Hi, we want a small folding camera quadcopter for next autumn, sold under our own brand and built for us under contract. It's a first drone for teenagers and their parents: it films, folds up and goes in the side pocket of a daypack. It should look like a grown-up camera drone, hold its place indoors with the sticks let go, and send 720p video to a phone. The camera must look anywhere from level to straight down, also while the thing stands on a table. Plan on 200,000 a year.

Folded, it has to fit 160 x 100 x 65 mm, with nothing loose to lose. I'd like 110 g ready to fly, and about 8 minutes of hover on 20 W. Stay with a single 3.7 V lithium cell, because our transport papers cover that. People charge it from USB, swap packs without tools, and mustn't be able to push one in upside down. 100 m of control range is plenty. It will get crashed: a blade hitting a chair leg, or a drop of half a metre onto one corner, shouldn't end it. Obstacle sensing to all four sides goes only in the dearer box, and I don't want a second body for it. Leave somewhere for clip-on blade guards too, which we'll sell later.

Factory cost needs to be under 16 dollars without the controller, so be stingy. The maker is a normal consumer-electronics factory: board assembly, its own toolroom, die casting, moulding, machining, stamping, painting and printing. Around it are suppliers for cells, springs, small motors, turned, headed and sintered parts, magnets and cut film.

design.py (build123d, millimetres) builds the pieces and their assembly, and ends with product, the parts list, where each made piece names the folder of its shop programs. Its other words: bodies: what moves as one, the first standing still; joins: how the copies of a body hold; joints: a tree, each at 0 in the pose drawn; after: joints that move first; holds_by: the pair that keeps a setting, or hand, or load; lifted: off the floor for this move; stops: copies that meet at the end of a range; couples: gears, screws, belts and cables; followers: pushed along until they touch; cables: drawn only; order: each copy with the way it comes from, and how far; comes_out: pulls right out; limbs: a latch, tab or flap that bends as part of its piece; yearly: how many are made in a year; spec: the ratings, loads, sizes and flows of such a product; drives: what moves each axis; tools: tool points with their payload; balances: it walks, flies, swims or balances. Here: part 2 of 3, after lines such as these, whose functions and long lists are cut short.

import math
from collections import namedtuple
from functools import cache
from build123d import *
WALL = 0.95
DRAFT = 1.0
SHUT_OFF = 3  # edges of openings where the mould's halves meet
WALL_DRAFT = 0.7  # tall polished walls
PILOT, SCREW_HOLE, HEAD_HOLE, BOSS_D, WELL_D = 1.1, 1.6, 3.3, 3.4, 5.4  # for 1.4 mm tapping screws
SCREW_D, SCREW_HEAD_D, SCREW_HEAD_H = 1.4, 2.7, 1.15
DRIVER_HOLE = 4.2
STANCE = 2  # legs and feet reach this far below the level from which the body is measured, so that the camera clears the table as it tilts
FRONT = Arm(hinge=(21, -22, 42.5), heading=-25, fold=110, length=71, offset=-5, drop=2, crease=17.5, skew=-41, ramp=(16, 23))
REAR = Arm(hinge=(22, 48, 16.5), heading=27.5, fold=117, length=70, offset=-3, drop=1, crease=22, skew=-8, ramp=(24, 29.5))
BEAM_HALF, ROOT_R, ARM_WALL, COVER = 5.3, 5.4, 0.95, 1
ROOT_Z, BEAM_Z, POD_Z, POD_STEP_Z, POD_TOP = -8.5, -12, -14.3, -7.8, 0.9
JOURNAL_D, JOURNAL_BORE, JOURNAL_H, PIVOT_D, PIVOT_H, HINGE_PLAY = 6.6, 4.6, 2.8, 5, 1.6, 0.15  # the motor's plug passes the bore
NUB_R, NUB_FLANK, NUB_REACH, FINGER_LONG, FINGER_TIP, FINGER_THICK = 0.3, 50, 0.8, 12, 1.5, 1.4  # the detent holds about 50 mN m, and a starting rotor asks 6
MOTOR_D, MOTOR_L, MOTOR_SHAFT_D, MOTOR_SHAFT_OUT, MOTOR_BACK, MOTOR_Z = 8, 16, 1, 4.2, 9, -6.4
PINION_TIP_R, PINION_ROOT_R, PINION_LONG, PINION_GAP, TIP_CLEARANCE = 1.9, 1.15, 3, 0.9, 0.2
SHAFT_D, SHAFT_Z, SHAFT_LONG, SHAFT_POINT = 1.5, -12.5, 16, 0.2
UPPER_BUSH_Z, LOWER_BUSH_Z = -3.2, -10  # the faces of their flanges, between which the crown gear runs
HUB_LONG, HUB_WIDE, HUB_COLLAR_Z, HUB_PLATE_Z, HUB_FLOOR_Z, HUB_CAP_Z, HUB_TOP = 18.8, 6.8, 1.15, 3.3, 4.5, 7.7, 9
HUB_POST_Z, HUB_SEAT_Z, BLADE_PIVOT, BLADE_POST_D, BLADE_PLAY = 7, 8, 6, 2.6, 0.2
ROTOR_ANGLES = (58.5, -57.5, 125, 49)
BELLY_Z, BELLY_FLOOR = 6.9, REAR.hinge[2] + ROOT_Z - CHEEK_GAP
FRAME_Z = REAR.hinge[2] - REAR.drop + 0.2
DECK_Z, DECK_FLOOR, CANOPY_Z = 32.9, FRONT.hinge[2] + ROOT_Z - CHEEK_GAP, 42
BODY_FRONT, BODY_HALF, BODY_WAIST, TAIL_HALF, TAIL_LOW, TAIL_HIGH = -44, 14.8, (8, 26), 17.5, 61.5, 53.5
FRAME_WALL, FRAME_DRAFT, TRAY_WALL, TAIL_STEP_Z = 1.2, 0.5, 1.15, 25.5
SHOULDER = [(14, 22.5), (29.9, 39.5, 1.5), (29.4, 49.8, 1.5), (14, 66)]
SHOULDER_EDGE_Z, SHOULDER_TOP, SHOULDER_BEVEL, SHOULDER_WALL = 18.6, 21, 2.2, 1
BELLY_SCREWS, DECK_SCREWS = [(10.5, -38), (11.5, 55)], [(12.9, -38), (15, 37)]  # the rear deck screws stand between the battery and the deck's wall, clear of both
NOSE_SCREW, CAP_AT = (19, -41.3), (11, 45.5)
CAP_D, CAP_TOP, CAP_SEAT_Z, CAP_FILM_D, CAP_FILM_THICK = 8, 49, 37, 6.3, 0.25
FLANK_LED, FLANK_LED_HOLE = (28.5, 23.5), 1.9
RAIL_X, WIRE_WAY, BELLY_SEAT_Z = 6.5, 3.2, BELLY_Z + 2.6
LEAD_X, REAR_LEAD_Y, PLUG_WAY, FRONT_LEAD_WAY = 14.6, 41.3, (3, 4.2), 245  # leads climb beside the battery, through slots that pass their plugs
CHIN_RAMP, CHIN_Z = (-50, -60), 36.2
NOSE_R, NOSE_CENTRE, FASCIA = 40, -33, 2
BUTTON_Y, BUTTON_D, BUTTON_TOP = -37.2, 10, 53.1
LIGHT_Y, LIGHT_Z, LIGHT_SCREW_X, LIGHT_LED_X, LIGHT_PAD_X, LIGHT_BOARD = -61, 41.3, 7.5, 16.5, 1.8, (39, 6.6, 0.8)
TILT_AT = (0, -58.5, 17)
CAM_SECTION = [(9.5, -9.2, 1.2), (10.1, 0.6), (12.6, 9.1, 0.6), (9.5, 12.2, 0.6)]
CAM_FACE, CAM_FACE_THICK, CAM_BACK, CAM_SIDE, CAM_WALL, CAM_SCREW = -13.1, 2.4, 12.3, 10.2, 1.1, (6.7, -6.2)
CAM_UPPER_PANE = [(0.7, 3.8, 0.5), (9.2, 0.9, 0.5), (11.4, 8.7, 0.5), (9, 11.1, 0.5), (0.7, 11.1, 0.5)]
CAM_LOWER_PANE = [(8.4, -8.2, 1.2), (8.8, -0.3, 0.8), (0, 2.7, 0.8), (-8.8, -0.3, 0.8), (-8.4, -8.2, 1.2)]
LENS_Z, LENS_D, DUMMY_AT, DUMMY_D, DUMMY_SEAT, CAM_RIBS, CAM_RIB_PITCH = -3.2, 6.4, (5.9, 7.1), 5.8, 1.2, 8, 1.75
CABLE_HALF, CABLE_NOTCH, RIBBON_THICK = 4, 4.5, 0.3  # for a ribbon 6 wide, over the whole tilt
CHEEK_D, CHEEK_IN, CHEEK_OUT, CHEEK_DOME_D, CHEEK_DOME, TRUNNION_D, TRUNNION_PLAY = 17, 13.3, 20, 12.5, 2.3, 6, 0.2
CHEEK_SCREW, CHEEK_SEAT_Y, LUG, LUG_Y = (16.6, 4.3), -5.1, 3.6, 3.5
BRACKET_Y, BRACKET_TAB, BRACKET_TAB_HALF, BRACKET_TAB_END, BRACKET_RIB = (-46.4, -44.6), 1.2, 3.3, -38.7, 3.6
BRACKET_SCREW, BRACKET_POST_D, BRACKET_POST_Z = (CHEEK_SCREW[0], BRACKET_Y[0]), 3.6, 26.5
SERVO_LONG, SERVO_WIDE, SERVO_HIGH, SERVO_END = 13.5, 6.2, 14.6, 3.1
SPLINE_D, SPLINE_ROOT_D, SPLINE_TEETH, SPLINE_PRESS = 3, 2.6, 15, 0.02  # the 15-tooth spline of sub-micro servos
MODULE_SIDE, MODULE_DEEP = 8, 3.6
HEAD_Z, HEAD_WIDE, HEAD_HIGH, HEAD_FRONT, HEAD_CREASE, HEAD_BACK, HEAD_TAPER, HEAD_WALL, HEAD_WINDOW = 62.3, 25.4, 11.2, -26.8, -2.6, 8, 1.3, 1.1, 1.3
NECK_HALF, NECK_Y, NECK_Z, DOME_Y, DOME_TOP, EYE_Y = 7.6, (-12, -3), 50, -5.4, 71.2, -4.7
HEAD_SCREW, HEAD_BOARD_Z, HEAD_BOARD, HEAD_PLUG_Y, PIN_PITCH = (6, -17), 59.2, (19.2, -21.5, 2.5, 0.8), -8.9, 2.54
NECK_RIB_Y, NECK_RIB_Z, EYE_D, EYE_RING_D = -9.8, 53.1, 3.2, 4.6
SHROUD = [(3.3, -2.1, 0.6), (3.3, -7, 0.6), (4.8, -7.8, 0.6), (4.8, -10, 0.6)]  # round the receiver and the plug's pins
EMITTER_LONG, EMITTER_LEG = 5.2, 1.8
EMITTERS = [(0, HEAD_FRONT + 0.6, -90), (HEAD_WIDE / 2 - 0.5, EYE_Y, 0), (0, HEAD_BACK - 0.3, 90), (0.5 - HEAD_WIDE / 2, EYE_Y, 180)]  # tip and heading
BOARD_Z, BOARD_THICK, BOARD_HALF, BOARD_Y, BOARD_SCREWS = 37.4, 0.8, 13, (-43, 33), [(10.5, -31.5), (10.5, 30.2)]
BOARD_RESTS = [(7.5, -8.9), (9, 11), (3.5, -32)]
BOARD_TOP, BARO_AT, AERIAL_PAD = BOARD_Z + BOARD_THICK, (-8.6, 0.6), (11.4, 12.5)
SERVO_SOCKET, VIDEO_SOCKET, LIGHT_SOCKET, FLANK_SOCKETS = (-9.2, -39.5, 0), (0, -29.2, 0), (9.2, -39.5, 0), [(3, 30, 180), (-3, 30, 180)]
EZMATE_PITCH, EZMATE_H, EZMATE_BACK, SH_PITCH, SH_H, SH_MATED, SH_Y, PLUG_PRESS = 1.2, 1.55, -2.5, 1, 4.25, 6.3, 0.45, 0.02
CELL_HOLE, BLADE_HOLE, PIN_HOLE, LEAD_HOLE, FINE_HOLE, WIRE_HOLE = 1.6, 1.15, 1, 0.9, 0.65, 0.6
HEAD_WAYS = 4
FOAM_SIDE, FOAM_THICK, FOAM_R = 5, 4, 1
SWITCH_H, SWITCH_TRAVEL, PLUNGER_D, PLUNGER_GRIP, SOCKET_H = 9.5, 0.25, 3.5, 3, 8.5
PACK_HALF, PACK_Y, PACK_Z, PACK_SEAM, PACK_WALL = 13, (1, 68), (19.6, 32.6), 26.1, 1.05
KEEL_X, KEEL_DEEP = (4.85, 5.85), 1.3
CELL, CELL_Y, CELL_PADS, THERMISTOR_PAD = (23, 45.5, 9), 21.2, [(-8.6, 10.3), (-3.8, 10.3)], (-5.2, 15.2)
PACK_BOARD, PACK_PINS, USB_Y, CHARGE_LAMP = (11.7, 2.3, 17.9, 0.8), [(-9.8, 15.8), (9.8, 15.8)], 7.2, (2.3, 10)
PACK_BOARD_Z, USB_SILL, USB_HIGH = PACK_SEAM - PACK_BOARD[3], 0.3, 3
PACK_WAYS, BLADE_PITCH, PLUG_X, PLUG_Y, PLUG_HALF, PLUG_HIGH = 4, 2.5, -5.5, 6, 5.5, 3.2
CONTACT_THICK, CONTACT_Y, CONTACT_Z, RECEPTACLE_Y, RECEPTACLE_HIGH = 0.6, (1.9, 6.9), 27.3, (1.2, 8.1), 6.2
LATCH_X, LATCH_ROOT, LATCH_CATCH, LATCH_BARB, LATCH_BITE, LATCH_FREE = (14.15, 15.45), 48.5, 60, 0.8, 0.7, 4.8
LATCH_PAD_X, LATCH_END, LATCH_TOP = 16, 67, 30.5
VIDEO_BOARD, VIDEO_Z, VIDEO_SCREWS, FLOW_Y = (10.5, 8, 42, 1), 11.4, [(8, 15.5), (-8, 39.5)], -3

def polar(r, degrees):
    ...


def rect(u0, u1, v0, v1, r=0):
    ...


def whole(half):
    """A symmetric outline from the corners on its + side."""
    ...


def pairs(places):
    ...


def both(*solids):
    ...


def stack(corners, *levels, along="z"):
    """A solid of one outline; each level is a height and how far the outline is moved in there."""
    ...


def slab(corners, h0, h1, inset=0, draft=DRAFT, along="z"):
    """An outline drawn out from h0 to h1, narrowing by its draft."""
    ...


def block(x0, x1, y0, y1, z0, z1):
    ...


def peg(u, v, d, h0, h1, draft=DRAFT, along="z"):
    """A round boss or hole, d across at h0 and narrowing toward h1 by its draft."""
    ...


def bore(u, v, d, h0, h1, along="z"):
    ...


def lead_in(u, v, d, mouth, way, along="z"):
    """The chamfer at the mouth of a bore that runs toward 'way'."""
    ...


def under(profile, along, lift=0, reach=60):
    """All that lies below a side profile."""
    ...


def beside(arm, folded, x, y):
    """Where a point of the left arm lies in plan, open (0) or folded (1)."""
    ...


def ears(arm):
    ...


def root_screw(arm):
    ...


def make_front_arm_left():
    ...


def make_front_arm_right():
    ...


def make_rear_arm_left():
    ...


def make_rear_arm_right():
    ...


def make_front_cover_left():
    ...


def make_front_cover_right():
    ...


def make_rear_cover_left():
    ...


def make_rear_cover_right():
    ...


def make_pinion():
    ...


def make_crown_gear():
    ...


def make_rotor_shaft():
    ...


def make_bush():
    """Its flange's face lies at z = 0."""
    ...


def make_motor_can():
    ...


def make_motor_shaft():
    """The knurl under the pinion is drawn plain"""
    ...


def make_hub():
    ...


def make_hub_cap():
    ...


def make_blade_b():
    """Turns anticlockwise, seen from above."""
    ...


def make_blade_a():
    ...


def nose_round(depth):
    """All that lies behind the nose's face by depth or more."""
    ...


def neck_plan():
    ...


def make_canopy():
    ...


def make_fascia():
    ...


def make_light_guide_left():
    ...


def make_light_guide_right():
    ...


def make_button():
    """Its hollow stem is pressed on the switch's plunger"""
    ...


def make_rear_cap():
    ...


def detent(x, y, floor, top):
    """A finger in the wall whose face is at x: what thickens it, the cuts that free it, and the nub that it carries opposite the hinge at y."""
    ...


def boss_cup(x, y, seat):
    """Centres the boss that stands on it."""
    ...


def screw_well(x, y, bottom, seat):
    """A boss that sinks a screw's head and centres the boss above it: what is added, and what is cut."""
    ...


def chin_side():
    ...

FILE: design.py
def make_deck():
    """Carries the front hinges and the flight board, forms the chin, and roofs the battery tunnel"""
    x, y, _ = FRONT.hinge
    face = x - ROOT_R - 0.1
    outer, inner = FRONT.offset - BEAM_HALF - 0.03, FRONT.offset + BEAM_HALF + 0.03
    near, far = (beside(FRONT, 0, u, outer) for u in (3.5, 10.2))
    root = y - FINGER_LONG
    open_stop = [(face - FINGER_THICK, root), (near[0] - 1.2, root), near, far, (far[0], far[1] - 1.4), (near[0] + 1.9, root - 1.2), (face - FINGER_THICK, root - 1.2)]
    fold_stop = [beside(FRONT, 1, u, inner) for u in (11, 12.4)]
    tail = [(TAIL_HALF + 0.2, -1), (TAIL_HALF + 0.2, TAIL_HIGH, 7.5)]
    walls = whole([(face, root - 1), (face, y + 5.5), *fold_stop, *tail])
    plan = whole([(12, -71.5, 30), (22.3, -63.6), (24, -56), (25.4, -45), (26, -36), (26.8, -22, 8), fold_stop[1], *tail])
    with BuildPart() as deck:
        add(slab(plan, DECK_Z, CHIN_Z + 3, draft=0))
        add(under(chin_side(), "x", DECK_FLOOR - DECK_Z), mode=Mode.INTERSECT)
        add([under(chin_side(), "x"), block(-40, 40, -90, -50, 21, 59) - nose_round(FASCIA + 0.1)], mode=Mode.SUBTRACT)
        add(slab(walls, DECK_FLOOR, CANOPY_Z, draft=WALL_DRAFT) - slab(walls, DECK_FLOOR, CANOPY_Z, TRAY_WALL, -WALL_DRAFT) - slab(rect(TRAY_WALL - face, face - TRAY_WALL, -40, -25), DECK_FLOOR, CANOPY_Z, draft=-WALL_DRAFT))
        add(both(slab(open_stop, DECK_FLOOR, CANOPY_Z, draft=WALL_DRAFT)))
        add(both(slab([beside(FRONT, 0, u, outer - v) for u, v, _ in rect(8, 9.2, 0.6, 4.2)], DECK_FLOOR, CANOPY_Z - 2.5, draft=WALL_DRAFT)))  # buttress of the open stop
        finger, cuts, nub = detent(face, y, DECK_FLOOR, CANOPY_Z)
        add(both(finger, peg(*NOSE_SCREW, WELL_D + 0.2, DECK_Z + 0.5, DECK_FLOOR + 0.8)))
        add(both(*cuts), mode=Mode.SUBTRACT)
        well, well_cuts = screw_well(*CAP_AT, DECK_Z, CAP_SEAT_Z)
        add(both(nub, well, peg(x, y, PIVOT_D + 2.4, DECK_Z + 0.5, DECK_Z - 0.5), *(peg(u, v, BOSS_D + 0.1, DECK_Z + 0.5, BOARD_Z) for u, v in BOARD_SCREWS)))
        add(both(*(peg(u, v, 1.6, DECK_Z + 0.5, BOARD_Z) for u, v in BOARD_RESTS)))
        add(both(slab(rect(LIGHT_SCREW_X - 2.4, LIGHT_SCREW_X + 2.4, LIGHT_Y, LIGHT_Y + 1.25), CHIN_Z + 0.4, LIGHT_Z + 1.8, draft=0.5)))
        slot = slab(rect(LIGHT_SCREW_X - SCREW_HOLE / 2, LIGHT_SCREW_X + SCREW_HOLE / 2, LIGHT_Z - SCREW_HOLE / 2, LIGHT_Z + 4, SCREW_HOLE / 2), LIGHT_Y - 1, LIGHT_Y + 2, draft=0, along="y")
        add(both(slot, *well_cuts, boss_cup(*NOSE_SCREW, DECK_FLOOR), bore(x, y, PIVOT_D + HINGE_PLAY, 30, 35)), mode=Mode.SUBTRACT)
        add([bore(u, v, SCREW_HOLE, 30, 35) for u, v in pairs([*DECK_SCREWS, NOSE_SCREW, BRACKET_SCREW])] + [bore(u, v, PILOT, 30, 40) for u, v in pairs(BOARD_SCREWS)], mode=Mode.SUBTRACT)
        # cable ways, cooling windows and the window for the battery's plug
        windows = [rect(-9.5, 9.5, -48.5, -34.5, 1.5), rect(-9, 9, -28.5, -12, 2), rect(-11.5, 11.5, -7, 9.8, 1), rect(-12, 12, 12.2, 27, 2), rect(-7, 7, 29, 50, 2)]
        wide, long = PLUG_WAY
        windows += [rect(u - wide / 2, u + wide / 2, v - long / 2, v + long / 2, 0.4) for u, v in pairs([(LEAD_X, REAR_LEAD_Y), (LEAD_X, FLANK_LED[0] - 2)])]
        add([slab(w, DECK_Z - 0.2, DECK_FLOOR + 0.2, draft=0) for w in windows], mode=Mode.SUBTRACT)
    return deck.part


def body_plan(tail_half, tail):
    return whole([(BODY_HALF, BODY_FRONT, 4), (BODY_HALF, BODY_WAIST[0], 10), (tail_half, BODY_WAIST[1], 10), tail])


def shoulder_form(inset):
    return stack([(0, SHOULDER[0][1]), *SHOULDER, (0, SHOULDER[-1][1])], (FRAME_Z - inset, inset), (SHOULDER_EDGE_Z - 0.4 * inset, inset + 0.07), (SHOULDER_TOP - inset, SHOULDER_BEVEL + 0.4 * inset))


def rear_wire_way():
    """Forward out of the hinge's socket, where a landing does not load it, then in through the wall."""
    x, y, _ = REAR.hinge
    plans = rect(x - WIRE_WAY / 2 - 0.2, x + WIRE_WAY / 2 + 0.2, y - 5.5, y), rect(TAIL_HALF - 3.4, TAIL_HALF + 1, REAR_LEAD_Y - PLUG_WAY[1] / 2, REAR_LEAD_Y + PLUG_WAY[1] / 2)
    return [slab(plan, FRAME_Z - 1, SHOULDER_TOP - SHOULDER_WALL, draft=SHUT_OFF) for plan in plans]


def make_frame():
    """The battery tunnel, with the shoulders of the rear hinges."""
    x, y, _ = REAR.hinge
    plan, floor = body_plan(TAIL_HALF, (TAIL_HALF, TAIL_LOW + 9)), FRAME_Z + WALL
    with BuildPart() as frame:
        add(slab(plan, FRAME_Z, DECK_Z, draft=FRAME_DRAFT))
        add(both(shoulder_form(0)))
        hollow = (shoulder_form(SHOULDER_WALL) & slab(rect(TAIL_HALF, 40, 20, TAIL_LOW - 2), FRAME_Z - 2, 25)) - slab(rect(10, x + 4.4, y - 4.4, y + 4.4, 4.4), 25, FRAME_Z - 2, -0.15)
        add([slab(plan, floor, DECK_Z, FRAME_WALL, -FRAME_DRAFT), *both(*(s for s in hollow.solids() if s.volume > 20))], mode=Mode.SUBTRACT)
        # rails with the battery's end stops, the ribs that its latches catch behind, and posts
        catch = LATCH_X[1] + LATCH_BARB - LATCH_BITE
        add(both(slab(rect(RAIL_X - 0.5, RAIL_X + 0.5, PACK_Y[0] - 2, TAIL_LOW), floor, PACK_Z[0] - 0.1), slab(rect(catch, TAIL_HALF - 0.7, LATCH_CATCH + 0.1, TAIL_LOW + 1), floor, TAIL_STEP_Z + 2, draft=0.5)))
        add(both(slab(rect(RAIL_X - 0.55, RAIL_X + 0.55, PACK_Y[0] - 2.6, PACK_Y[0]), floor, PACK_Z[0] + 1.9, draft=0.6)))
        add(both(*(peg(u, v, BOSS_D + 0.1, floor, DECK_Z, 0.6) for u, v in DECK_SCREWS), *(peg(u, v, BOSS_D + 0.1, FRAME_Z, BELLY_SEAT_Z) for u, v in BELLY_SCREWS)))
        add(both(*(peg(u, v, PILOT + 0.05, DECK_Z, DECK_Z - 4.6, 0.6) for u, v in DECK_SCREWS), *(peg(u, v, PILOT + 0.1, BELLY_Z, BELLY_Z + 7.4, 0.6) for u, v in BELLY_SCREWS)), mode=Mode.SUBTRACT)
        # hinge sockets with their wire ways
        roof = SHOULDER_TOP - SHOULDER_WALL
        add(both(peg(x, y, JOURNAL_D + HINGE_PLAY, FRAME_Z, roof, 0.5), lead_in(x, y, JOURNAL_D + HINGE_PLAY, FRAME_Z, 1), *rear_wire_way(), bore(*CAP_AT, DRIVER_HOLE, FRAME_Z - 1, floor + 1)), mode=Mode.SUBTRACT)
        windows = [rect(-7.5, 7.5, -41.5, -34, 2), rect(-12.3, 12.3, -32.4, -3, 2), rect(-5.2, 5.2, -1, 22, 2), rect(-5.2, 5.2, 24, 58, 2)]
        windows += [rect(x - 2.4, x + 2.4, y - half, y + half, 1.5) for u, y, half in ((10.2, 5.2, 6.3), (10.4, 27.5, 14)) for x in (u, -u)]
        add([slab(w, FRAME_Z - 0.2, floor + 0.2, draft=0) for w in windows], mode=Mode.SUBTRACT)
        add(both(bore(*FLANK_LED, FLANK_LED_HOLE, BODY_HALF, 20, "x")), mode=Mode.SUBTRACT)
        add(slab([(TAIL_LOW, 10), (TAIL_LOW, SHOULDER_TOP), (TAIL_LOW - 0.1, TAIL_STEP_Z), (TAIL_HIGH - 3, DECK_Z + 0.1), (90, DECK_Z + 0.1), (90, 10)], -40, 40, draft=0, along="x"), mode=Mode.SUBTRACT)
    return frame.part


def make_belly():
    """Closes the body from below, and carries the rear hinges, the video board and the downward camera"""
    x, y, _ = REAR.hinge
    face = x - ROOT_R - 0.1
    plan = body_plan(face, (face, TAIL_LOW - 0.5, 3))
    fold_x, fold_y = beside(REAR, 1, 14, REAR.offset + BEAM_HALF + 0.03)
    base, tip = (beside(REAR, 0, u, REAR.offset - BEAM_HALF - 0.03) for u in (-2.4, 8))
    corner = (tip[0] - 0.9, TAIL_LOW - 0.5)
    with BuildPart() as belly:
        add([slab(plan, BELLY_FLOOR, BELLY_Z, draft=15), *both(slab([(12, 28), (28.9, 41, 3), (28.6, 51, 3), tip, corner, (12, corner[1])], BELLY_FLOOR, BELLY_Z, draft=15))])
        add(slab(plan, BELLY_FLOOR, FRAME_Z, draft=WALL_DRAFT) - slab(plan, BELLY_FLOOR, FRAME_Z, TRAY_WALL, -WALL_DRAFT))
        # hard stops for the rear arms, folded and open
        add(both(slab(rect(face - 0.6, fold_x, fold_y - 0.8, fold_y + 0.8), BELLY_FLOOR, FRAME_Z, draft=WALL_DRAFT)))
        open_stop = slab([base, tip, corner, (face - 2.6, corner[1]), (face - 0.6, corner[1] - 2.6)], BELLY_FLOOR, BELLY_FLOOR + 3.5, draft=WALL_DRAFT)
        add(both(open_stop - slab([(face, base[1] + 1.6, 0.6), (tip[0] - 1.2, corner[1] - TRAY_WALL, 0.6), (face, corner[1] - TRAY_WALL, 0.6)], BELLY_FLOOR, FRAME_Z, draft=-WALL_DRAFT)))
        finger, cuts, nub = detent(face, y, BELLY_FLOOR, FRAME_Z)
        add(both(finger))
        add(both(*cuts), mode=Mode.SUBTRACT)
        wells = [screw_well(u, v, BELLY_Z, BELLY_SEAT_Z) for u, v in BELLY_SCREWS]
        add(both(nub, peg(x, y, PIVOT_D + 2.4, BELLY_Z + 0.5, BELLY_Z - 0.5), *(well for well, _ in wells)))
        add([peg(u, v, BOSS_D + 0.1, BELLY_FLOOR, VIDEO_Z) for u, v in pairs(VIDEO_SCREWS)])
        nest = rect(-MODULE_SIDE / 2, MODULE_SIDE / 2, FLOW_Y - MODULE_SIDE / 2, FLOW_Y + MODULE_SIDE / 2)
        add(slab(nest, BELLY_FLOOR, BELLY_FLOOR + 2.4, -1.1) - slab(nest, BELLY_FLOOR, BELLY_FLOOR + 2.4, -0.05, -DRAFT))
        add(both(*(cut for _, cuts in wells for cut in cuts), bore(x, y, PIVOT_D + HINGE_PLAY, 4, BELLY_FLOOR + 0.1), bore(*CAP_AT, DRIVER_HOLE, 4, BELLY_FLOOR + 0.1)), mode=Mode.SUBTRACT)
        add([bore(0, FLOW_Y, LENS_D + 0.1, 4, BELLY_FLOOR + 0.1), *(bore(u, v, PILOT, 4, VIDEO_Z) for u, v in VIDEO_SCREWS)], mode=Mode.SUBTRACT)
        add(slab(rect(0.4 - CABLE_HALF, CABLE_HALF - 0.4, BODY_FRONT - 1, BODY_FRONT + 2), FRAME_Z - 4, FRAME_Z + 1, draft=-5), mode=Mode.SUBTRACT)  # way for the camera's cables
        with BuildSketch(Plane.XY.offset(BELLY_FLOOR)):
            for middle, slots, long in ((-21.6, 8, 23), (8.2, 3, 23), (27.5, 6, 23), (50.5, 5, 14)):
                with Locations((0, middle)), GridLocations(0, 3.2, 1, slots):
                    SlotOverall(long, 1.9)
        extrude(amount=-2, mode=Mode.SUBTRACT)
    return belly.part


# ---------------------------------------------------------------- camera

def camera_form(inset, end):
    """One half of the pod, from the seam on the tilt axis to its end; inside, the walls stay clear of the cheeks' recesses."""
    form = slab(whole(CAM_SECTION), -math.copysign(inset, end), end - math.copysign(inset, end), inset, WALL_DRAFT, "y")
    if inset:
        form &= slab(rect(-CAM_SIDE, CAM_SIDE, -20, 20), -math.copysign(inset, end), end, inset, WALL_DRAFT, "y")
    if end > 0:
        form &= bore(0, 0, 2 * (end + 0.3 - inset), -20, 20, "x")
    return form.solid()


def cheek_recess():
    return peg(0, 0, CHEEK_D + 0.5, 15, CAM_SIDE, along="x")


def servo_room(play):
    return block(-SERVO_HIGH / 2 - play, SERVO_HIGH / 2 + play, -SERVO_WIDE / 2 - play, SERVO_WIDE / 2 + play, -SERVO_END - play, SERVO_LONG - SERVO_END + play)


def servo_cradle(way):
    """Two ribs that hold the servo, on the half that lies toward 'way'"""
    top = SERVO_LONG - SERVO_END
    end = CAM_FACE + CAM_FACE_THICK - 0.3 if way < 0 else CAM_BACK
    rib = slab(rect(4.9, 6.1, -SERVO_END - 1.3, top + 1.2), end, way * 0.8, draft=0.6, along="y") & camera_form(WALL / 2, CAM_FACE if way < 0 else CAM_BACK)
    return both((rib - servo_room(0.03)).solid())


def gate_relief():
    """Room behind a dummy lens for the scar of its gate"""
    return bore(*DUMMY_AT, 1.6, CAM_FACE, CAM_FACE + CAM_FACE_THICK + 0.1, "y")


def make_camera_front():
    inner = CAM_FACE + CAM_FACE_THICK
    with BuildPart() as shell:
        add(camera_form(0, CAM_FACE))
        fillet(shell.faces().sort_by(Axis.Y)[0].edges(), 0.35)
        top = CAM_SECTION[-1][1]
        add([slab(rect(u - 0.5, u + 0.5, top - 0.7, top + 0.6, 0.3), 0, CAM_FACE + 4.3, draft=0.6, along="y") for u in ((k - (CAM_RIBS - 1) / 2) * CAM_RIB_PITCH for k in range(CAM_RIBS))])
        add(camera_form(CAM_WALL, inner - CAM_WALL), mode=Mode.SUBTRACT)
        corner = slab(rect(CAM_SCREW[0] - 1.8, 14, -14, CAM_SCREW[1] + 1.8, 1.8), inner - 0.3, 0, draft=0.6, along="y")  # screw boss
        add(servo_cradle(-1) + both((corner & camera_form(WALL / 2, CAM_FACE)).solid()))
        add(both(cheek_recess(), bore(*CAM_SCREW, PILOT, 0, -6, "y")), mode=Mode.SUBTRACT)
        add(bore(0, 0, TRUNNION_D + TRUNNION_PLAY, -15, 15, "x") - block(-7, 7, -9, 9, -9, 9), mode=Mode.SUBTRACT)
        add(cable_notch(), mode=Mode.SUBTRACT)
        # three windows; the lower one has a raised plate and holds the lens, the upper ones have dished seats
        panes = [*both(slab(CAM_UPPER_PANE, CAM_FACE - 0.1, CAM_FACE + 0.6, draft=25, along="y")), slab(CAM_LOWER_PANE, CAM_FACE - 0.1, CAM_FACE + 0.6, draft=25, along="y")]
        add(panes, mode=Mode.SUBTRACT)
        add(slab(CAM_LOWER_PANE, CAM_FACE + 0.7, CAM_FACE + 0.3, 0.9, 25, "y"))
        add(both(peg(*DUMMY_AT, DUMMY_D + 1.1, CAM_FACE + 0.6, CAM_FACE + 1, 55, "y")), mode=Mode.SUBTRACT)
        add([*both(bore(*DUMMY_AT, DUMMY_D + 0.1, CAM_FACE + 0.5, CAM_FACE + DUMMY_SEAT, "y"), gate_relief()), bore(0, LENS_Z, LENS_D + 0.1, CAM_FACE, inner + 0.1, "y"), peg(0, LENS_Z, LENS_D + 1.7, CAM_FACE + 0.3, CAM_FACE + 1.2, 45, "y")], mode=Mode.SUBTRACT)
    return shell.part


def cable_slot():
    """Ribbon and servo leads leave the pod near its axis, through this slot as it looks ahead"""
    return slab(rect(-CABLE_HALF, CABLE_HALF, -15, 1.4), -1, CAM_BACK + 1, draft=SHUT_OFF, along="y")


def cable_notch():
    """Carries the slot on into the front half, for the look down"""
    return slab(rect(-CABLE_HALF, CABLE_HALF, -15, -5), 1, -CABLE_NOTCH, draft=SHUT_OFF, along="y")


def make_camera_back():
    with BuildPart() as shell:
        add(camera_form(0, CAM_BACK))
        wells = (peg(*CAM_SCREW, WELL_D, CAM_BACK + 1, 0, 0.6, "y") & camera_form(WALL / 2, CAM_BACK)).solid()
        add(camera_form(CAM_WALL, CAM_BACK), mode=Mode.SUBTRACT)
        add(servo_cradle(1) + both(wells))
        add(both(cheek_recess(), peg(*CAM_SCREW, HEAD_HOLE + 0.3, CAM_BACK + 1, COVER, 0.6, "y"), bore(*CAM_SCREW, SCREW_HOLE, 0, 2, "y")), mode=Mode.SUBTRACT)
        add(bore(0, 0, TRUNNION_D + TRUNNION_PLAY, -15, 15, "x") - block(-7, 7, -9, 9, -9, 9), mode=Mode.SUBTRACT)
        add(cable_slot(), mode=Mode.SUBTRACT)
    return shell.part


def make_dummy_lens():
    """An ornament: no camera lies behind the two upper windows."""
    with BuildPart() as lens:
        Cylinder(DUMMY_D / 2, 1, align=(Align.CENTER, Align.CENTER, Align.MIN))
        add(bore(0, 0, 2.8, 1, 1.6))
        fillet(lens.edges().sort_by(Axis.Z)[-1], 0.55)
    return lens.part


def spline_form(press, x0, x1):
    """The servo's toothed output, or made smaller by press its socket."""
    pitch = 360 / SPLINE_TEETH
    tooth = ((SPLINE_ROOT_D, -0.4), (SPLINE_D, -0.1), (SPLINE_D, 0.1), (SPLINE_ROOT_D, 0.4))
    return slab([polar((d - press) / 2, (k + at) * pitch) for k in range(SPLINE_TEETH) for d, at in tooth], x0, x1, draft=0, along="x")


def cheek_dome(inset):
    r = (CHEEK_DOME_D ** 2 / 4 + CHEEK_DOME ** 2) / (2 * CHEEK_DOME)
    ball = Solid.make_sphere(r - inset, Plane((CHEEK_OUT + CHEEK_DOME - r, 0, 0), z_dir=(1, 0, 0)), 35, 90)
    return (ball & block(CHEEK_OUT - inset - 0.2, 30, -9, 9, -9, 9)).solid()


def lug_way():
    """Takes the bracket's lug"""
    x, z = CHEEK_SCREW
    return slab(rect(LUG_Y, CHEEK_D / 2 + 1.5, z - LUG / 2 - 0.05, z + LUG / 2 + 0.05), x + LUG / 2 + 0.05, CHEEK_IN - 1, draft=-SHUT_OFF, along="x")


@cache
def make_cheek_left():
    x, z = CHEEK_SCREW
    inner = CHEEK_OUT - WALL
    with BuildPart() as cheek:
        add(peg(0, 0, CHEEK_D, CHEEK_IN, CHEEK_OUT, along="x"))
        fillet(cheek.edges().sort_by(Axis.X)[-1], 0.3)
        add(cheek_dome(0))
        add([peg(0, 0, CHEEK_D - 2 * WALL, CHEEK_IN, inner, along="x"), cheek_dome(WALL + 0.1)], mode=Mode.SUBTRACT)
        # trunnion with its thrust ribs, and the bar that the screw runs through
        room = bore(0, 0, CHEEK_D - WALL, 0, inner + 0.3, "x") + cheek_dome(WALL / 2)
        ribs = [slab(rect(-u, u, -v, v), 23, CAM_SIDE + 0.15, draft=0.6, along="x") for u, v in ((4.2, 0.7), (0.7, 4.2))]
        bar = slab(rect(-9, LUG_Y, z - 2.4, z + 2.4), 23, x - 2.5, draft=0.6, along="x")
        add([(solid & room).solid() for solid in (peg(0, 0, TRUNNION_D + 0.26, 23, SERVO_HIGH / 2 + 0.5, 0.6, "x"), *ribs, bar)])
        add([spline_form(SPLINE_PRESS, 5, 11.5), lead_in(0, 0, SPLINE_D - 0.2, SERVO_HIGH / 2 + 0.5, 1, "x"), peg(0, 0, 2.3, 11, CHEEK_OUT + 0.8, 0.6, "x")], mode=Mode.SUBTRACT)
        add(lug_way() & block(0, 30, LUG_Y, 20, -9, 9), mode=Mode.SUBTRACT)
        add([bore(x, z, HEAD_HOLE - 0.2, -10, CHEEK_SEAT_Y, "y"), bore(x, z, SCREW_HOLE, -10, LUG_Y + 0.1, "y")], mode=Mode.SUBTRACT)
    return cheek.part


def make_cheek_right():
    with BuildPart() as cheek:
        add(make_cheek_left())
        mirror(about=Plane.YZ, mode=Mode.REPLACE)
    return cheek.part


def make_camera_bracket():
    x, z = CHEEK_SCREW[0], TILT_AT[2] + CHEEK_SCREW[1]
    front, back = BRACKET_Y
    yoke = whole([(x - 3, DECK_Z - 2.2, 1), (x - 3, z - 3, 1), (x + 3, z - 3, 2), (x + 3, DECK_Z - BRACKET_RIB - 1.5), (NOSE_SCREW[0] + BRACKET_TAB_HALF, DECK_Z - BRACKET_RIB), (NOSE_SCREW[0] + BRACKET_TAB_HALF, DECK_Z)])
    with BuildPart() as bracket:
        add(slab(yoke, back, front, draft=0, along="y"))
        add(both(slab(rect(x - LUG / 2, x + LUG / 2, z - LUG / 2, z + LUG / 2, 0.4), front, TILT_AT[1] + LUG_Y, -0.08, 0.6, "y")))
        add(both(bore(*BRACKET_SCREW, BRACKET_POST_D, BRACKET_POST_Z, DECK_Z)))
        # each tab has a rib on both sides of its screw
        left, right, low = NOSE_SCREW[0] - BRACKET_TAB_HALF, NOSE_SCREW[0] + BRACKET_TAB_HALF, DECK_Z - BRACKET_RIB
        channel = [(left, low), (left + 1.1, low), (left + 1.1, DECK_Z - BRACKET_TAB - 0.03), (right - 1.1, DECK_Z - BRACKET_TAB - 0.03), (right - 1.1, low), (right, low), (right, DECK_Z), (left, DECK_Z)]
        add(both(slab(channel, back, BRACKET_TAB_END, draft=0.5, along="y") - under([(back + 2, low), (BRACKET_TAB_END + 1, DECK_Z - BRACKET_TAB)], "x")))
        add(both(bore(x, z, PILOT, TILT_AT[1], TILT_AT[1] + LUG_Y + 5, "y"), bore(*NOSE_SCREW, SCREW_HOLE, 29, 34), bore(*BRACKET_SCREW, PILOT, DECK_Z - 5, DECK_Z)), mode=Mode.SUBTRACT)
    return bracket.part


def make_servo_case():
    with BuildPart() as case:
        add(servo_room(0))
        fillet(case.edges().filter_by(Axis.X), 0.5)
        add(bore(0, 0, SPLINE_D + 0.1, SERVO_HIGH / 2 - 3, SERVO_HIGH, "x"), mode=Mode.SUBTRACT)
    return case.part


def make_servo_output():
    with BuildPart() as output:
        add([bore(0, 0, SPLINE_D, SERVO_HIGH / 2 - 2.95, SERVO_HIGH / 2 + 0.3, "x"), spline_form(0, SERVO_HIGH / 2, 11.2)])
    return output.part


def make_camera_module():
    """Looks along +z from the shoulder of its holder."""
    with BuildPart() as module:
        Box(MODULE_SIDE, MODULE_SIDE, MODULE_DEEP, align=(Align.CENTER, Align.CENTER, Align.MAX))
        add(bore(0, 0, LENS_D, 0, 1.1))
        add([peg(0, 0, 4.4, 1.1, 0.8, 45), bore(0, 0, 1.6, 1.1, 0.5)], mode=Mode.SUBTRACT)
    return module.part


# ---------------------------------------------------------------- obstacle head

def head_form(inset):
    section = rect(-HEAD_WIDE / 2, HEAD_WIDE / 2, HEAD_Z - HEAD_HIGH / 2, HEAD_Z + HEAD_HIGH / 2, HEAD_HIGH / 2)
    form = stack(section, (HEAD_FRONT - 1, inset), (HEAD_CREASE, inset), (HEAD_BACK + 1, inset + HEAD_TAPER), along="y")
    ends = rect(-20, 20, HEAD_FRONT - 3 * inset, HEAD_BACK - inset)
    return (form & stack(ends, (HEAD_Z - 7, 0.15), (HEAD_Z, 0), (HEAD_Z + 7, 0.15))).solid()


def emitter_holes():
    return [bore(EYE_Y, HEAD_Z, EYE_D, -20, 20, "x") - block(-9, 9, -20, 20, 50, 70), bore(0, HEAD_Z, EYE_D, HEAD_BACK - 2, HEAD_BACK + 1, "y")]


def eye_rings():
    """Shallow rings round the emitters at the sides."""
    return bore(EYE_Y, HEAD_Z, EYE_RING_D, -20, 20, "x") - head_form(0.15)


def make_head_top():
    top = HEAD_Z + HEAD_HIGH / 2
    panel = lambda y, half, z: Wire.make_polygon([(u, y, v) for u, v in whole([(half + 1.9, z - 0.9), (half, z)])])
    with BuildPart() as shell:
        add(head_form(0))
        add(Solid.make_loft([panel(HEAD_FRONT + 2, 6.4, top - 0.05), panel(HEAD_CREASE, 6, top + 0.4), panel(HEAD_BACK - 0.4, 5.6, top - 0.75)], ruled=True))
        add(head_form(HEAD_WALL), mode=Mode.SUBTRACT)
        split(bisect_by=Plane.XY.offset(HEAD_Z), keep=Keep.TOP)
        add(both(peg(*HEAD_SCREW, BOSS_D + 0.1, top - 0.6, HEAD_BOARD_Z + HEAD_BOARD[3])))
        # the shroud stands on the board and keeps the emitters' stray light from the receiver
        foot = HEAD_BOARD_Z + HEAD_BOARD[3]
        add(slab(whole(SHROUD), foot, top - 0.7, -HEAD_WALL, -0.5) - slab(whole(SHROUD), foot, top, draft=0.5))
        add([*emitter_holes(), eye_rings(), bore(0, DOME_Y, 5.1, HEAD_Z, DOME_TOP), *both(bore(*HEAD_SCREW, PILOT, HEAD_BOARD_Z, HEAD_Z + 2))], mode=Mode.SUBTRACT)
    return shell.part


def make_head_base():
    bottom = HEAD_Z - HEAD_HIGH / 2
    neck = neck_plan()
    with BuildPart() as shell:
        add([head_form(0), slab(neck, NECK_Z, bottom + 0.6, draft=-DRAFT)])
        add(both(slab(rect(NECK_HALF - 0.4, NECK_HALF + 0.6, NECK_RIB_Y - 0.55, NECK_RIB_Y + 0.55, 0.3), bottom + 0.6, NECK_RIB_Z)))
        add([head_form(HEAD_WALL), slab(neck, NECK_Z + HEAD_WALL, bottom + 2, HEAD_WALL, -DRAFT)], mode=Mode.SUBTRACT)
        split(bisect_by=Plane.XY.offset(HEAD_Z), keep=Keep.BOTTOM)
        # screw wells, a rest for the board and a stop for the window
        add([*both(peg(*HEAD_SCREW, WELL_D, bottom + 0.6, HEAD_BOARD_Z)), slab(rect(-6, 6, -2, -0.8), bottom + 0.7, HEAD_BOARD_Z), slab(rect(-6, 6, HEAD_FRONT + 0.15 + HEAD_WINDOW, HEAD_FRONT + 1.35 + HEAD_WINDOW), bottom + 0.6, bottom + 2.4)])
        add([*emitter_holes(), eye_rings(), *both(bore(*HEAD_SCREW, HEAD_HOLE, bottom - 1, HEAD_BOARD_Z - COVER), bore(*HEAD_SCREW, SCREW_HOLE, bottom, HEAD_Z))], mode=Mode.SUBTRACT)
        add(block(-5, 5, HEAD_PLUG_Y - 0.7, HEAD_PLUG_Y + 0.7, NECK_Z - 1, NECK_Z + 2), mode=Mode.SUBTRACT)
    return shell.part


def make_head_window():
    with BuildPart() as window:
        with BuildSketch():
            SlotOverall(HEAD_WIDE - 2 * HEAD_WALL - 0.08, HEAD_HIGH - 2 * HEAD_WALL - 0.08)
        extrude(amount=-HEAD_WINDOW)
        add([peg(0, 0, 5.4, 0, -0.3, 45), bore(0, 0, 3.1, 0, -2)], mode=Mode.SUBTRACT)
    return window.part


def lamp_body(d, long):
    """A leaded lamp's dome along +z, from the back of its flange."""
    body = bore(0, 0, d, 0, long)
    return body.fillet(d / 2 - 0.01, [body.edges().sort_by(Axis.Z)[-1]]) + bore(0, 0, d + 0.8, 0, 1)


def make_emitter():
    """Its tip lies at the origin and points along +x; the leads are bent down into the board."""
    bend = -EMITTER_LONG - EMITTER_LEG
    with BuildPart() as lamp:
        add(lamp_body(3, EMITTER_LONG).moved(Location((-EMITTER_LONG, 0, 0), (0, 90, 0))))
        for y in (-PIN_PITCH / 2, PIN_PITCH / 2):
            add([block(bend, 0.1 - EMITTER_LONG, y - 0.25, y + 0.25, -0.25, 0.25), block(bend - 0.25, bend + 0.25, y - 0.25, y + 0.25, HEAD_BOARD_Z - HEAD_Z - 0.6, 0.25)])
    return lamp.part


def make_receiver():
    with BuildPart() as lamp:
        add(lamp_body(5, 8.6).moved(Pos(0, 0, -8.6)))
        add([block(x - 0.2, x + 0.2, -0.2, 0.2, HEAD_BOARD_Z - DOME_TOP - 0.6, -8.5) for x in pin_row(3, pitch=PIN_PITCH / 2)])
    return lamp.part


def make_flank_lamp():
    with BuildPart() as lamp:
        dome = bore(0, 0, 1.8, 0, 1.7, "x")
        add([block(-1.4, 0, -1.65, 1.65, -1.2, 1.2), dome.fillet(0.85, [dome.edges().sort_by(Axis.X)[-1]])])
    return lamp.part


# ---------------------------------------------------------------- boards, plugs and battery

def pin_row(ways, x=0.0, pitch=PIN_PITCH):
    return [x + (k - (ways - 1) / 2) * pitch for k in range(ways)]


def emitter_pads(x, y, heading):
    """Cathode and anode."""
    spots = [Vector(-EMITTER_LONG - EMITTER_LEG, side * PIN_PITCH / 2).rotate(Axis.Z, heading) for side in (-1, 1)]
    return [(x + p.X, y + p.Y) for p in spots]


def board(half, y0, y1, thick, holes):
    with BuildPart() as bare:
        with BuildSketch():
            with Locations((0, (y0 + y1) / 2)):
                RectangleRounded(2 * half, y1 - y0, 1)
            for d, places in holes:
                with Locations(*places):
                    Circle(d / 2, mode=Mode.SUBTRACT)
        extrude(amount=thick)
    return bare.part


def plug_pins():
    return [(x, PLUG_Y) for x in pin_row(PACK_WAYS, PLUG_X, BLADE_PITCH)]

def make_flight_board():
    return board(BOARD_HALF, *BOARD_Y, BOARD_THICK, [(SCREW_HOLE, pairs(BOARD_SCREWS)), (PIN_HOLE, [(x, HEAD_PLUG_Y) for x in pin_row(HEAD_WAYS)]), (BLADE_HOLE, plug_pins()), (WIRE_HOLE, [AERIAL_PAD])])


def make_light_board():
    wide, high, thick = LIGHT_BOARD
    return board(wide / 2, -high / 2, high / 2, thick, [(SCREW_HOLE, pairs([(LIGHT_SCREW_X, 0)])), (WIRE_HOLE, pairs([(LIGHT_PAD_X, 0)]))])


def make_head_board():
    wide, front, back, thick = HEAD_BOARD
    leads, receiver = [p for e in EMITTERS for p in emitter_pads(*e)], [(x, DOME_Y) for x in pin_row(3, pitch=PIN_PITCH / 2)]
    return board(wide / 2, front, back, thick, [(SCREW_HOLE, pairs([HEAD_SCREW])), (LEAD_HOLE, leads), (FINE_HOLE, receiver), (PIN_HOLE, [(x, HEAD_PLUG_Y) for x in pin_row(HEAD_WAYS)])])


def make_charger_board():
    return board(*PACK_BOARD, [(SCREW_HOLE, PACK_PINS), (BLADE_HOLE, plug_pins()), (CELL_HOLE, CELL_PADS), (WIRE_HOLE, [THERMISTOR_PAD])])


def make_video_board():
    half, y0, y1, thick = VIDEO_BOARD
    with BuildPart() as module:
        add(board(half, y0, y1, thick, [(SCREW_HOLE, VIDEO_SCREWS)]))
        add([block(-6, 6, y0 + 13, y0 + 27, thick, thick + 1.6), block(-8.5, -2, y0 + 6.5, y0 + 10, thick, thick + 2.2)])  # shield can and socket
        add([block(-7, 7, y0 + 1, y0 + 4, z, z + 1.2) for z in (thick, -1.2)])  # a 24-way socket on each face, one for each camera's ribbon
    return module.part


def make_baro_foam():
    with BuildPart() as foam:
        with BuildSketch():
            RectangleRounded(FOAM_SIDE, FOAM_SIDE, FOAM_R)
        extrude(amount=FOAM_THICK)
    return foam.part


def make_switch_body():
    with BuildPart() as body:
        Box(6, 6, 3.5, align=(Align.CENTER, Align.CENTER, Align.MIN))
        with GridLocations(7.4, 4.5, 2, 2):
            Box(1.6, 0.7, 0.3, align=(Align.CENTER, Align.CENTER, Align.MIN))
        add(bore(0, 0, PLUNGER_D + 0.2, 2.7 - SWITCH_TRAVEL, 4), mode=Mode.SUBTRACT)
    return body.part


def make_switch_plunger():
    with BuildPart() as plunger:
        add(bore(0, 0, PLUNGER_D, 2.7, SWITCH_H))
        chamfer(plunger.edges().sort_by(Axis.Z)[-1], 0.15)
    return plunger.part


def pins(ways, y0, y1, z0, z1, half=0.32, pitch=PIN_PITCH):
    """Brass pins and sprung contacts are drawn as one with their plastic bodies"""
    return [block(x - half, x + half, y0, y1, z0, z1) for x in pin_row(ways, pitch=pitch)]


def make_head_socket():
    with BuildPart() as socket:
        Box(HEAD_WAYS * PIN_PITCH, 2.5, SOCKET_H, align=(Align.CENTER, Align.CENTER, Align.MIN))
        add(pins(HEAD_WAYS, -0.32, 0.32, -2.2, 0))
        add(pins(HEAD_WAYS, -0.3, 0.3, 2, SOCKET_H, 0.34), mode=Mode.SUBTRACT)
    return socket.part


def make_head_plug():
    with BuildPart() as plug:
        Box(HEAD_WAYS * PIN_PITCH, 2.5, 2.5, align=(Align.CENTER, Align.CENTER, Align.MAX))
        add(pins(HEAD_WAYS, -0.32, 0.32, -17, 2))
    return plug.part


def blade_tails(z0, z1):
    return pins(PACK_WAYS, PLUG_Y - 0.4, PLUG_Y + 0.4, z0, z1, CONTACT_THICK / 2, BLADE_PITCH)


def make_pack_socket():
    """Stands on the charger board; its sprung slots are open upward, and ahead through funnels."""
    front, back = RECEPTACLE_Y
    sill, slot, mouth = CONTACT_Z - PACK_SEAM - 0.3, CONTACT_THICK / 2 + 0.02, BLADE_PITCH / 2 - 0.2
    with BuildPart() as socket:
        add([block(-PLUG_HALF, PLUG_HALF, front, back, 0, RECEPTACLE_HIGH), *blade_tails(-2, 0)])
        with BuildSketch(Plane.XY.offset(sill)), GridLocations(BLADE_PITCH, 0, PACK_WAYS, 1):
            Polygon(*whole([(mouth, front), (slot, front + 1.3), (slot, CONTACT_Y[1] + 0.3)]), align=None)
        extrude(amount=RECEPTACLE_HIGH, mode=Mode.SUBTRACT)
    return socket.part


def make_battery_plug():
    """Hangs under the flight board, whose underside lies at z = 0."""
    with BuildPart() as plug:
        add([block(-PLUG_HALF, PLUG_HALF, CONTACT_Y[0] - 0.5, CONTACT_Y[1] + 0.6, -PLUG_HIGH, 0), *blade_tails(0, 2)])
        add(pins(PACK_WAYS, *CONTACT_Y, CONTACT_Z - BOARD_Z, -PLUG_HIGH, CONTACT_THICK / 2, BLADE_PITCH))
    return plug.part


def motor_plug_form(press=0):
    return block(-1.6 - press / 2, 1.6 + press / 2, EZMATE_BACK + 0.4, 1.3, 0.3, EZMATE_H)


def make_motor_socket():
    with BuildPart() as socket:
        add(block(-2.1, 2.1, EZMATE_BACK, 2, 0, EZMATE_H))
        add([motor_plug_form(), block(-1.2, 1.2, EZMATE_BACK, 0, 0.7, EZMATE_H)], mode=Mode.SUBTRACT)
    return socket.part


def make_motor_plug():
    with BuildPart() as plug:
        add([motor_plug_form(PLUG_PRESS), block(-1.15, 1.15, EZMATE_BACK, 0, 0.75, EZMATE_H)])
    return plug.part


def small_plug_form(ways, press=0):
    half = ((ways + 1) * SH_PITCH + press) / 2
    return block(-half, half, SH_Y - 1, SH_Y + 1, 1.3, SH_H)


def small_socket(ways):
    half = (ways + 2) * SH_PITCH / 2
    with BuildPart() as socket:
        add(block(-half, half, SH_Y - 1.45, SH_Y + 1.45, 0, SH_H))
        add(small_plug_form(ways), mode=Mode.SUBTRACT)
    return socket.part


def small_plug(ways):
    half = (ways + 2) * SH_PITCH / 2
    with BuildPart() as plug:
        add([small_plug_form(ways, PLUG_PRESS), block(-half, half, SH_Y - 1.4, SH_Y + 1.4, SH_H, SH_MATED)])
    return plug.part


def make_signal_socket():
    return small_socket(3)


def make_signal_plug():
    return small_plug(3)


def make_lamp_socket():
    return small_socket(2)


def make_lamp_plug():
    return small_plug(2)


def make_cell():
    with BuildPart() as cell:
        Box(*CELL, align=(Align.CENTER, Align.MIN, Align.MIN))
        fillet(cell.edges().filter_by(Axis.Y), 1.5)
    return cell.part


def pack_form(inset, z):
    """One half of the battery case, from its seam to z."""
    way = math.copysign(1, z - PACK_SEAM)
    plan = rect(-PACK_HALF, PACK_HALF, PACK_Y[0] + 0.2 * inset, PACK_Y[1], 1.6)
    form = slab(plan, PACK_SEAM - way * inset, z - way * inset, inset, WALL_DRAFT)
    return form if inset else form.chamfer(0.5, None, form.edges().group_by(Axis.Z)[-1 if way > 0 else 0])


def usb_notch(z):
    """For the charging socket (micro USB, type B), from z to the seam."""
    return slab(rect(PACK_HALF - 2, PACK_HALF + 1, USB_Y - 4.1, USB_Y + 4.1), z, PACK_SEAM, draft=-SHUT_OFF)


def pack_notches():
    """In the lid, for receptacle and charging socket."""
    receptacle = rect(PLUG_X - PLUG_HALF - 0.15, PLUG_X + PLUG_HALF + 0.15, PACK_Y[0] - 1, RECEPTACLE_Y[1] + 0.15)
    return [slab(receptacle, PACK_Z[1], PACK_SEAM, draft=-SHUT_OFF), usb_notch(PACK_SEAM + USB_HIGH)]


def latch():
    """A finger beside the tray, with a barb and a ribbed pad. Pinching both pads with 3 N frees the pack, and is the grip to draw it by."""
    inner, outer = LATCH_X
    crank, end, pad = TAIL_LOW + 0.4, LATCH_END, LATCH_PAD_X
    barb = [(outer, LATCH_CATCH - 3), (outer + LATCH_BARB, LATCH_CATCH - 0.5), (outer + LATCH_BARB, LATCH_CATCH), (outer, LATCH_CATCH)]
    ribs = [corner for y in (end - 3.7, end - 2.3, end - 0.9) for corner in ((pad, y - 0.5), (pad + 0.3, y - 0.2), (pad + 0.3, y + 0.2), (pad, y + 0.5))]
    thick, root = outer - inner, LATCH_ROOT - 2.4
    plan = [(outer, root), *barb, (outer, crank), (pad, crank + 0.5), *ribs, (pad, end), (pad - thick, end), (pad - thick, crank + 0.9), (inner, crank + 0.4), (inner, root)]
    post = slab(rect(PACK_HALF - 0.6, inner + 0.5, root, LATCH_ROOT), PACK_SEAM, PACK_Z[0] + 0.6, draft=0.5)
    return [post, *(slab(plan, PACK_SEAM, z, draft=0.5) for z in (PACK_Z[0] + 0.6, LATCH_TOP))]


def make_battery_tray():
    with BuildPart() as tray:
        add(pack_form(0, PACK_Z[0]))
        add(pack_form(PACK_WALL, PACK_Z[0]), mode=Mode.SUBTRACT)
        floor = PACK_Z[0] + PACK_WALL
        add([peg(u, v, 2.6, floor, PACK_BOARD_Z) for u, v in PACK_PINS] + [peg(u, v, SCREW_HOLE - 0.1, PACK_BOARD_Z, PACK_BOARD_Z + 2.4) for u, v in PACK_PINS])
        add([slab(rect(u, math.copysign(PACK_HALF - 0.6, u), v - 0.55, v + 0.55), floor, PACK_BOARD_Z, draft=0.5) for u, v in PACK_PINS])
        # rests for the board, a stop for the cell
        add(both(slab(rect(8.5, PACK_HALF - 0.6, PACK_BOARD[1] + 1.2, PACK_BOARD[1] + 2.3), floor, PACK_BOARD_Z, draft=0.5)))
        add(slab(rect(-8, 8, CELL_Y - 1.1, CELL_Y - 0.1), floor, floor + 2, draft=0.5))
        add(usb_notch(PACK_SEAM - USB_SILL), mode=Mode.SUBTRACT)
        # two keels run between the frame's rails and lead the pack onto the blades; upside down they stop it at the mouth
        inner, outer = KEEL_X
        keel = [(inner - 0.6, PACK_Y[0] + 1), (outer - 0.6, PACK_Y[0] + 1), (outer, PACK_Y[0] + 4), (outer, TAIL_LOW), (inner, TAIL_LOW), (inner, PACK_Y[0] + 4)]
        add(both(slab(keel, PACK_Z[0] + 0.3, PACK_Z[0] - KEEL_DEEP), *latch()))
    return tray.part


def make_battery_lid():
    """Closed over the cell, which has 2 mm to swell into."""
    top = PACK_Z[1]
    with BuildPart() as lid:
        add(pack_form(0, top))
        add(pack_form(PACK_WALL, top), mode=Mode.SUBTRACT)
        add([peg(u, v, BOSS_D + 0.1, top - 0.5, PACK_SEAM, 0.6) for u, v in PACK_PINS])
        add([slab(rect(u, math.copysign(PACK_HALF - 0.6, u), v - 1.6, v + 1.6), top - 0.5, PACK_SEAM, draft=0.6) for u, v in PACK_PINS])
        add([bore(u, v, SCREW_HOLE - 0.08, PACK_SEAM, PACK_SEAM + 4) for u, v in PACK_PINS], mode=Mode.SUBTRACT)
        add([*pack_notches(), bore(*CHARGE_LAMP, 1.6, top - 2, top)], mode=Mode.SUBTRACT)
    return lid.part


def tapping_screw(long):
    r = SCREW_D / 2
    with BuildPart() as screw:
        with BuildSketch(Plane.XZ):
            Polygon((0, -long), (0.15, -long), (r, 1.1 - long), (r, 0), (SCREW_HEAD_D / 2, 0), (SCREW_HEAD_D / 2, 0.65), (0.95, SCREW_HEAD_H), (0, SCREW_HEAD_H), align=None)
        revolve(axis=Axis.Z)
        with Locations((0, 0, SCREW_HEAD_H)), PolarLocations(0, 2, angular_range=180):
            Box(1.5, 0.35, 1.3, mode=Mode.SUBTRACT)
    return screw.part


def make_screw():
    return tapping_screw(5)


def make_hub_screw():
    return tapping_screw(4)


def make_cheek_screw():
    return tapping_screw(12)


def make_nose_screw():
    return tapping_screw(12)


# ---------------------------------------------------------------- places

CORNERS = {"front left": (FRONT, 1), "front right": (FRONT, -1), "rear left": (REAR, 1), "rear right": (REAR, -1)}
UP, DOWN, AHEAD, ASTERN = (0, 0, 1), (0, 0, -1), (0, -1, 0), (0, 1, 0)
BODY = Pos(0, 0, STANCE)
TILT = BODY * Pos(TILT_AT)
SIGNAL_SOCKETS, LAMP_SOCKETS = [SERVO_SOCKET, VIDEO_SOCKET], [LIGHT_SOCKET, *FLANK_SOCKETS]


def hand(corner):
    """1 where the arm is built as drawn, folds anticlockwise and carries a clockwise rotor; -1 for its mirror image."""
    arm, side = CORNERS[corner]
    return side if arm is FRONT else -side


def on_arm(corner, x=0, y=0, z=0):
    arm, side = CORNERS[corner]
    hinge = Location((side * arm.hinge[0], *arm.hinge[1:]), (0, 0, 90 - side * (90 - arm.heading)))
    return BODY * hinge * Pos(x, hand(corner) * y, z)


def on_shaft(corner, z=0):
    arm = CORNERS[corner][0]
    return on_arm(corner, arm.length, arm.offset, z)


def on_motor(corner, z=0):
    return on_shaft(corner, MOTOR_Z) * Location((z - MOTOR_BACK, 0, 0), (0, 90, 0))


def on_rotor(corner, z=0):
    return Location(on_shaft(corner, z).position, (0, 0, ROTOR_ANGLES[list(CORNERS).index(corner)]))


def on_blade(corner, k):
    return on_rotor(corner, HUB_FLOOR_Z + BLADE_PLAY / 2) * Rot(0, 0, 180 * k) * Pos(BLADE_PIVOT, 0)


def on_board(x, y, turn=0):
    return BODY * Location((x, y, BOARD_TOP), (0, 0, turn))


def facing(place, way):
    """Stands at place, with its z along way."""
    return Location(Plane(place, x_dir=(1, 0, 0), z_dir=way))


def arm_screws(corner):
    arm = CORNERS[corner][0]
    return [on_arm(corner, *p) * Rot(180, 0, 0) for p in (*((u, v, BEAM_Z) for u, v in ears(arm)), (*root_screw(arm), ROOT_Z + 1.25))]


BODY_SCREWS = {
    "video": [Pos(x, y, VIDEO_Z + VIDEO_BOARD[3]) for x, y in VIDEO_SCREWS],
    "belly": [facing((x, y, BELLY_SEAT_Z - COVER), DOWN) for x, y in pairs(BELLY_SCREWS)],
    "lights": [facing((x, LIGHT_Y + 1.25, z), ASTERN) for x, z in pairs([(LIGHT_SCREW_X, LIGHT_Z)])],
    "deck": [Pos(x, y, DECK_FLOOR) for x, y in pairs(DECK_SCREWS)],
    "board": [Pos(x, y, BOARD_TOP) for x, y in pairs(BOARD_SCREWS)],
    "bracket": [Pos(x, y, DECK_FLOOR) for x, y in pairs([BRACKET_SCREW])],
    "tail": [facing((x, y, CAP_SEAT_Z - COVER), DOWN) for x, y in pairs([CAP_AT])],
    "camera": [facing(Vector(TILT_AT) + (x, COVER, z), ASTERN) for x, z in pairs([CAM_SCREW])],
    "head": [facing((x, y, HEAD_BOARD_Z - COVER), DOWN) for x, y in pairs([HEAD_SCREW])],
}
SCREWS = {corner: arm_screws(corner) for corner in CORNERS} | {name: [BODY * place for place in places] for name, places in BODY_SCREWS.items()}

if __name__ == "__main__":
    screw, hub_screw, cheek_screw, nose_screw, bush = make_screw(), make_hub_screw(), make_cheek_screw(), make_nose_screw(), make_bush()
    can, motor_shaft, pinion, crown_gear, rotor_shaft = make_motor_can(), make_motor_shaft(), make_pinion(), make_crown_gear(), make_rotor_shaft()
    hub, hub_cap, blade_a, blade_b = make_hub(), make_hub_cap(), make_blade_a(), make_blade_b()
    rear_cap, dummy_lens, module, emitter, flank_lamp = make_rear_cap(), make_dummy_lens(), make_camera_module(), make_emitter(), make_flank_lamp()
    motor_socket, motor_plug, signal_socket, signal_plug = make_motor_socket(), make_motor_plug(), make_signal_socket(), make_signal_plug()
    lamp_socket, lamp_plug = make_lamp_socket(), make_lamp_plug()
    assembly = Compound(children=[
        BODY * make_canopy(),  # Canopy-1
        BODY * make_deck(),  # Deck-1
        BODY * make_frame(),  # Frame-1
        BODY * make_belly(),  # Belly-1
        BODY * make_fascia(),  # Fascia-1
        BODY * make_light_guide_left(),  # Light guide left-1
        BODY * make_light_guide_right(),  # Light guide right-1
        BODY * Location((0, BUTTON_Y, 0)) * make_button(),  # Power button-1
        *[BODY * Location((x, y, CAP_TOP - 0.3)) * rear_cap for x, y in pairs([CAP_AT])],  # Rear cap
        on_arm("front left") * make_front_arm_left(),  # Front arm left-1
        on_arm("front right") * make_front_arm_right(),  # Front arm right-1
        on_arm("rear left") * make_rear_arm_left(),  # Rear arm left-1
        on_arm("rear right") * make_rear_arm_right(),  # Rear arm right-1
        on_arm("front left") * make_front_cover_left(),  # Front cover left-1
        on_arm("front right") * make_front_cover_right(),  # Front cover right-1
        on_arm("rear left") * make_rear_cover_left(),  # Rear cover left-1
        on_arm("rear right") * make_rear_cover_right(),  # Rear cover right-1
        *[on_motor(c) * can for c in CORNERS],  # Motor can
        *[on_motor(c) * motor_shaft for c in CORNERS],  # Motor shaft
        *[on_motor(c, PINION_GAP) * pinion for c in CORNERS],  # Pinion
        *[on_shaft(c) * crown_gear for c in CORNERS],  # Crown gear
        *[on_shaft(c, SHAFT_Z) * rotor_shaft for c in CORNERS],  # Rotor shaft
        *[on_shaft(c, z) * Rot(flip, 0, 0) * bush for z, flip in ((UPPER_BUSH_Z, 0), (LOWER_BUSH_Z, 180)) for c in CORNERS],  # Bush
        *[on_rotor(c) * hub for c in CORNERS],  # Rotor hub
        *[on_rotor(c) * hub_cap for c in CORNERS],  # Hub cap
        *[on_rotor(c, HUB_SEAT_Z) * hub_screw for c in CORNERS],  # Hub screw
        *[on_blade(c, k) * blade_a for c in CORNERS if hand(c) > 0 for k in range(2)],  # Propeller blade A
        *[on_blade(c, k) * blade_b for c in CORNERS if hand(c) < 0 for k in range(2)],  # Propeller blade B
        BODY * make_camera_bracket(),  # Camera bracket-1
        *[BODY * facing((x, y, DECK_Z - BRACKET_TAB), DOWN) * nose_screw for x, y in pairs([NOSE_SCREW])],  # Nose screw
        TILT * make_cheek_left(),  # Cheek left-1
        TILT * make_cheek_right(),  # Cheek right-1
        *[TILT * facing((x, CHEEK_SEAT_Y, z), AHEAD) * cheek_screw for x, z in pairs([CHEEK_SCREW])],  # Cheek screw
        TILT * make_camera_front(),  # Camera front-1
        TILT * make_camera_back(),  # Camera back-1
        *[TILT * facing((x, CAM_FACE + DUMMY_SEAT, z), AHEAD) * dummy_lens for x, z in pairs([DUMMY_AT])],  # Dummy lens
        TILT * make_servo_case(),  # Tilt servo case-1
        TILT * make_servo_output(),  # Tilt servo output-1
        TILT * facing((0, CAM_FACE + CAM_FACE_THICK, LENS_Z), AHEAD) * module,  # Camera module-1
        BODY * facing((0, FLOW_Y, BELLY_FLOOR), DOWN) * module,  # Camera module-2
        BODY * make_head_top(),  # Head top-1
        BODY * make_head_base(),  # Head base-1
        BODY * facing((0, HEAD_FRONT + 0.15, HEAD_Z), AHEAD) * make_head_window(),  # Head window-1
        BODY * Location((0, 0, HEAD_BOARD_Z)) * make_head_board(),  # Head board-1
        *[BODY * Location((x, y, HEAD_Z), (0, 0, heading)) * emitter for x, y, heading in EMITTERS],  # Infrared emitter
        BODY * Location((0, DOME_Y, DOME_TOP)) * make_receiver(),  # Infrared receiver-1
        BODY * Location((0, HEAD_PLUG_Y, HEAD_BOARD_Z)) * make_head_plug(),  # Head plug-1
        BODY * Location((0, 0, BOARD_Z)) * make_flight_board(),  # Flight board-1
        on_board(0, HEAD_PLUG_Y) * make_head_socket(),  # Head socket-1
        on_board(0, BUTTON_Y) * make_switch_body(),  # Switch body-1
        on_board(0, BUTTON_Y) * make_switch_plunger(),  # Switch plunger-1
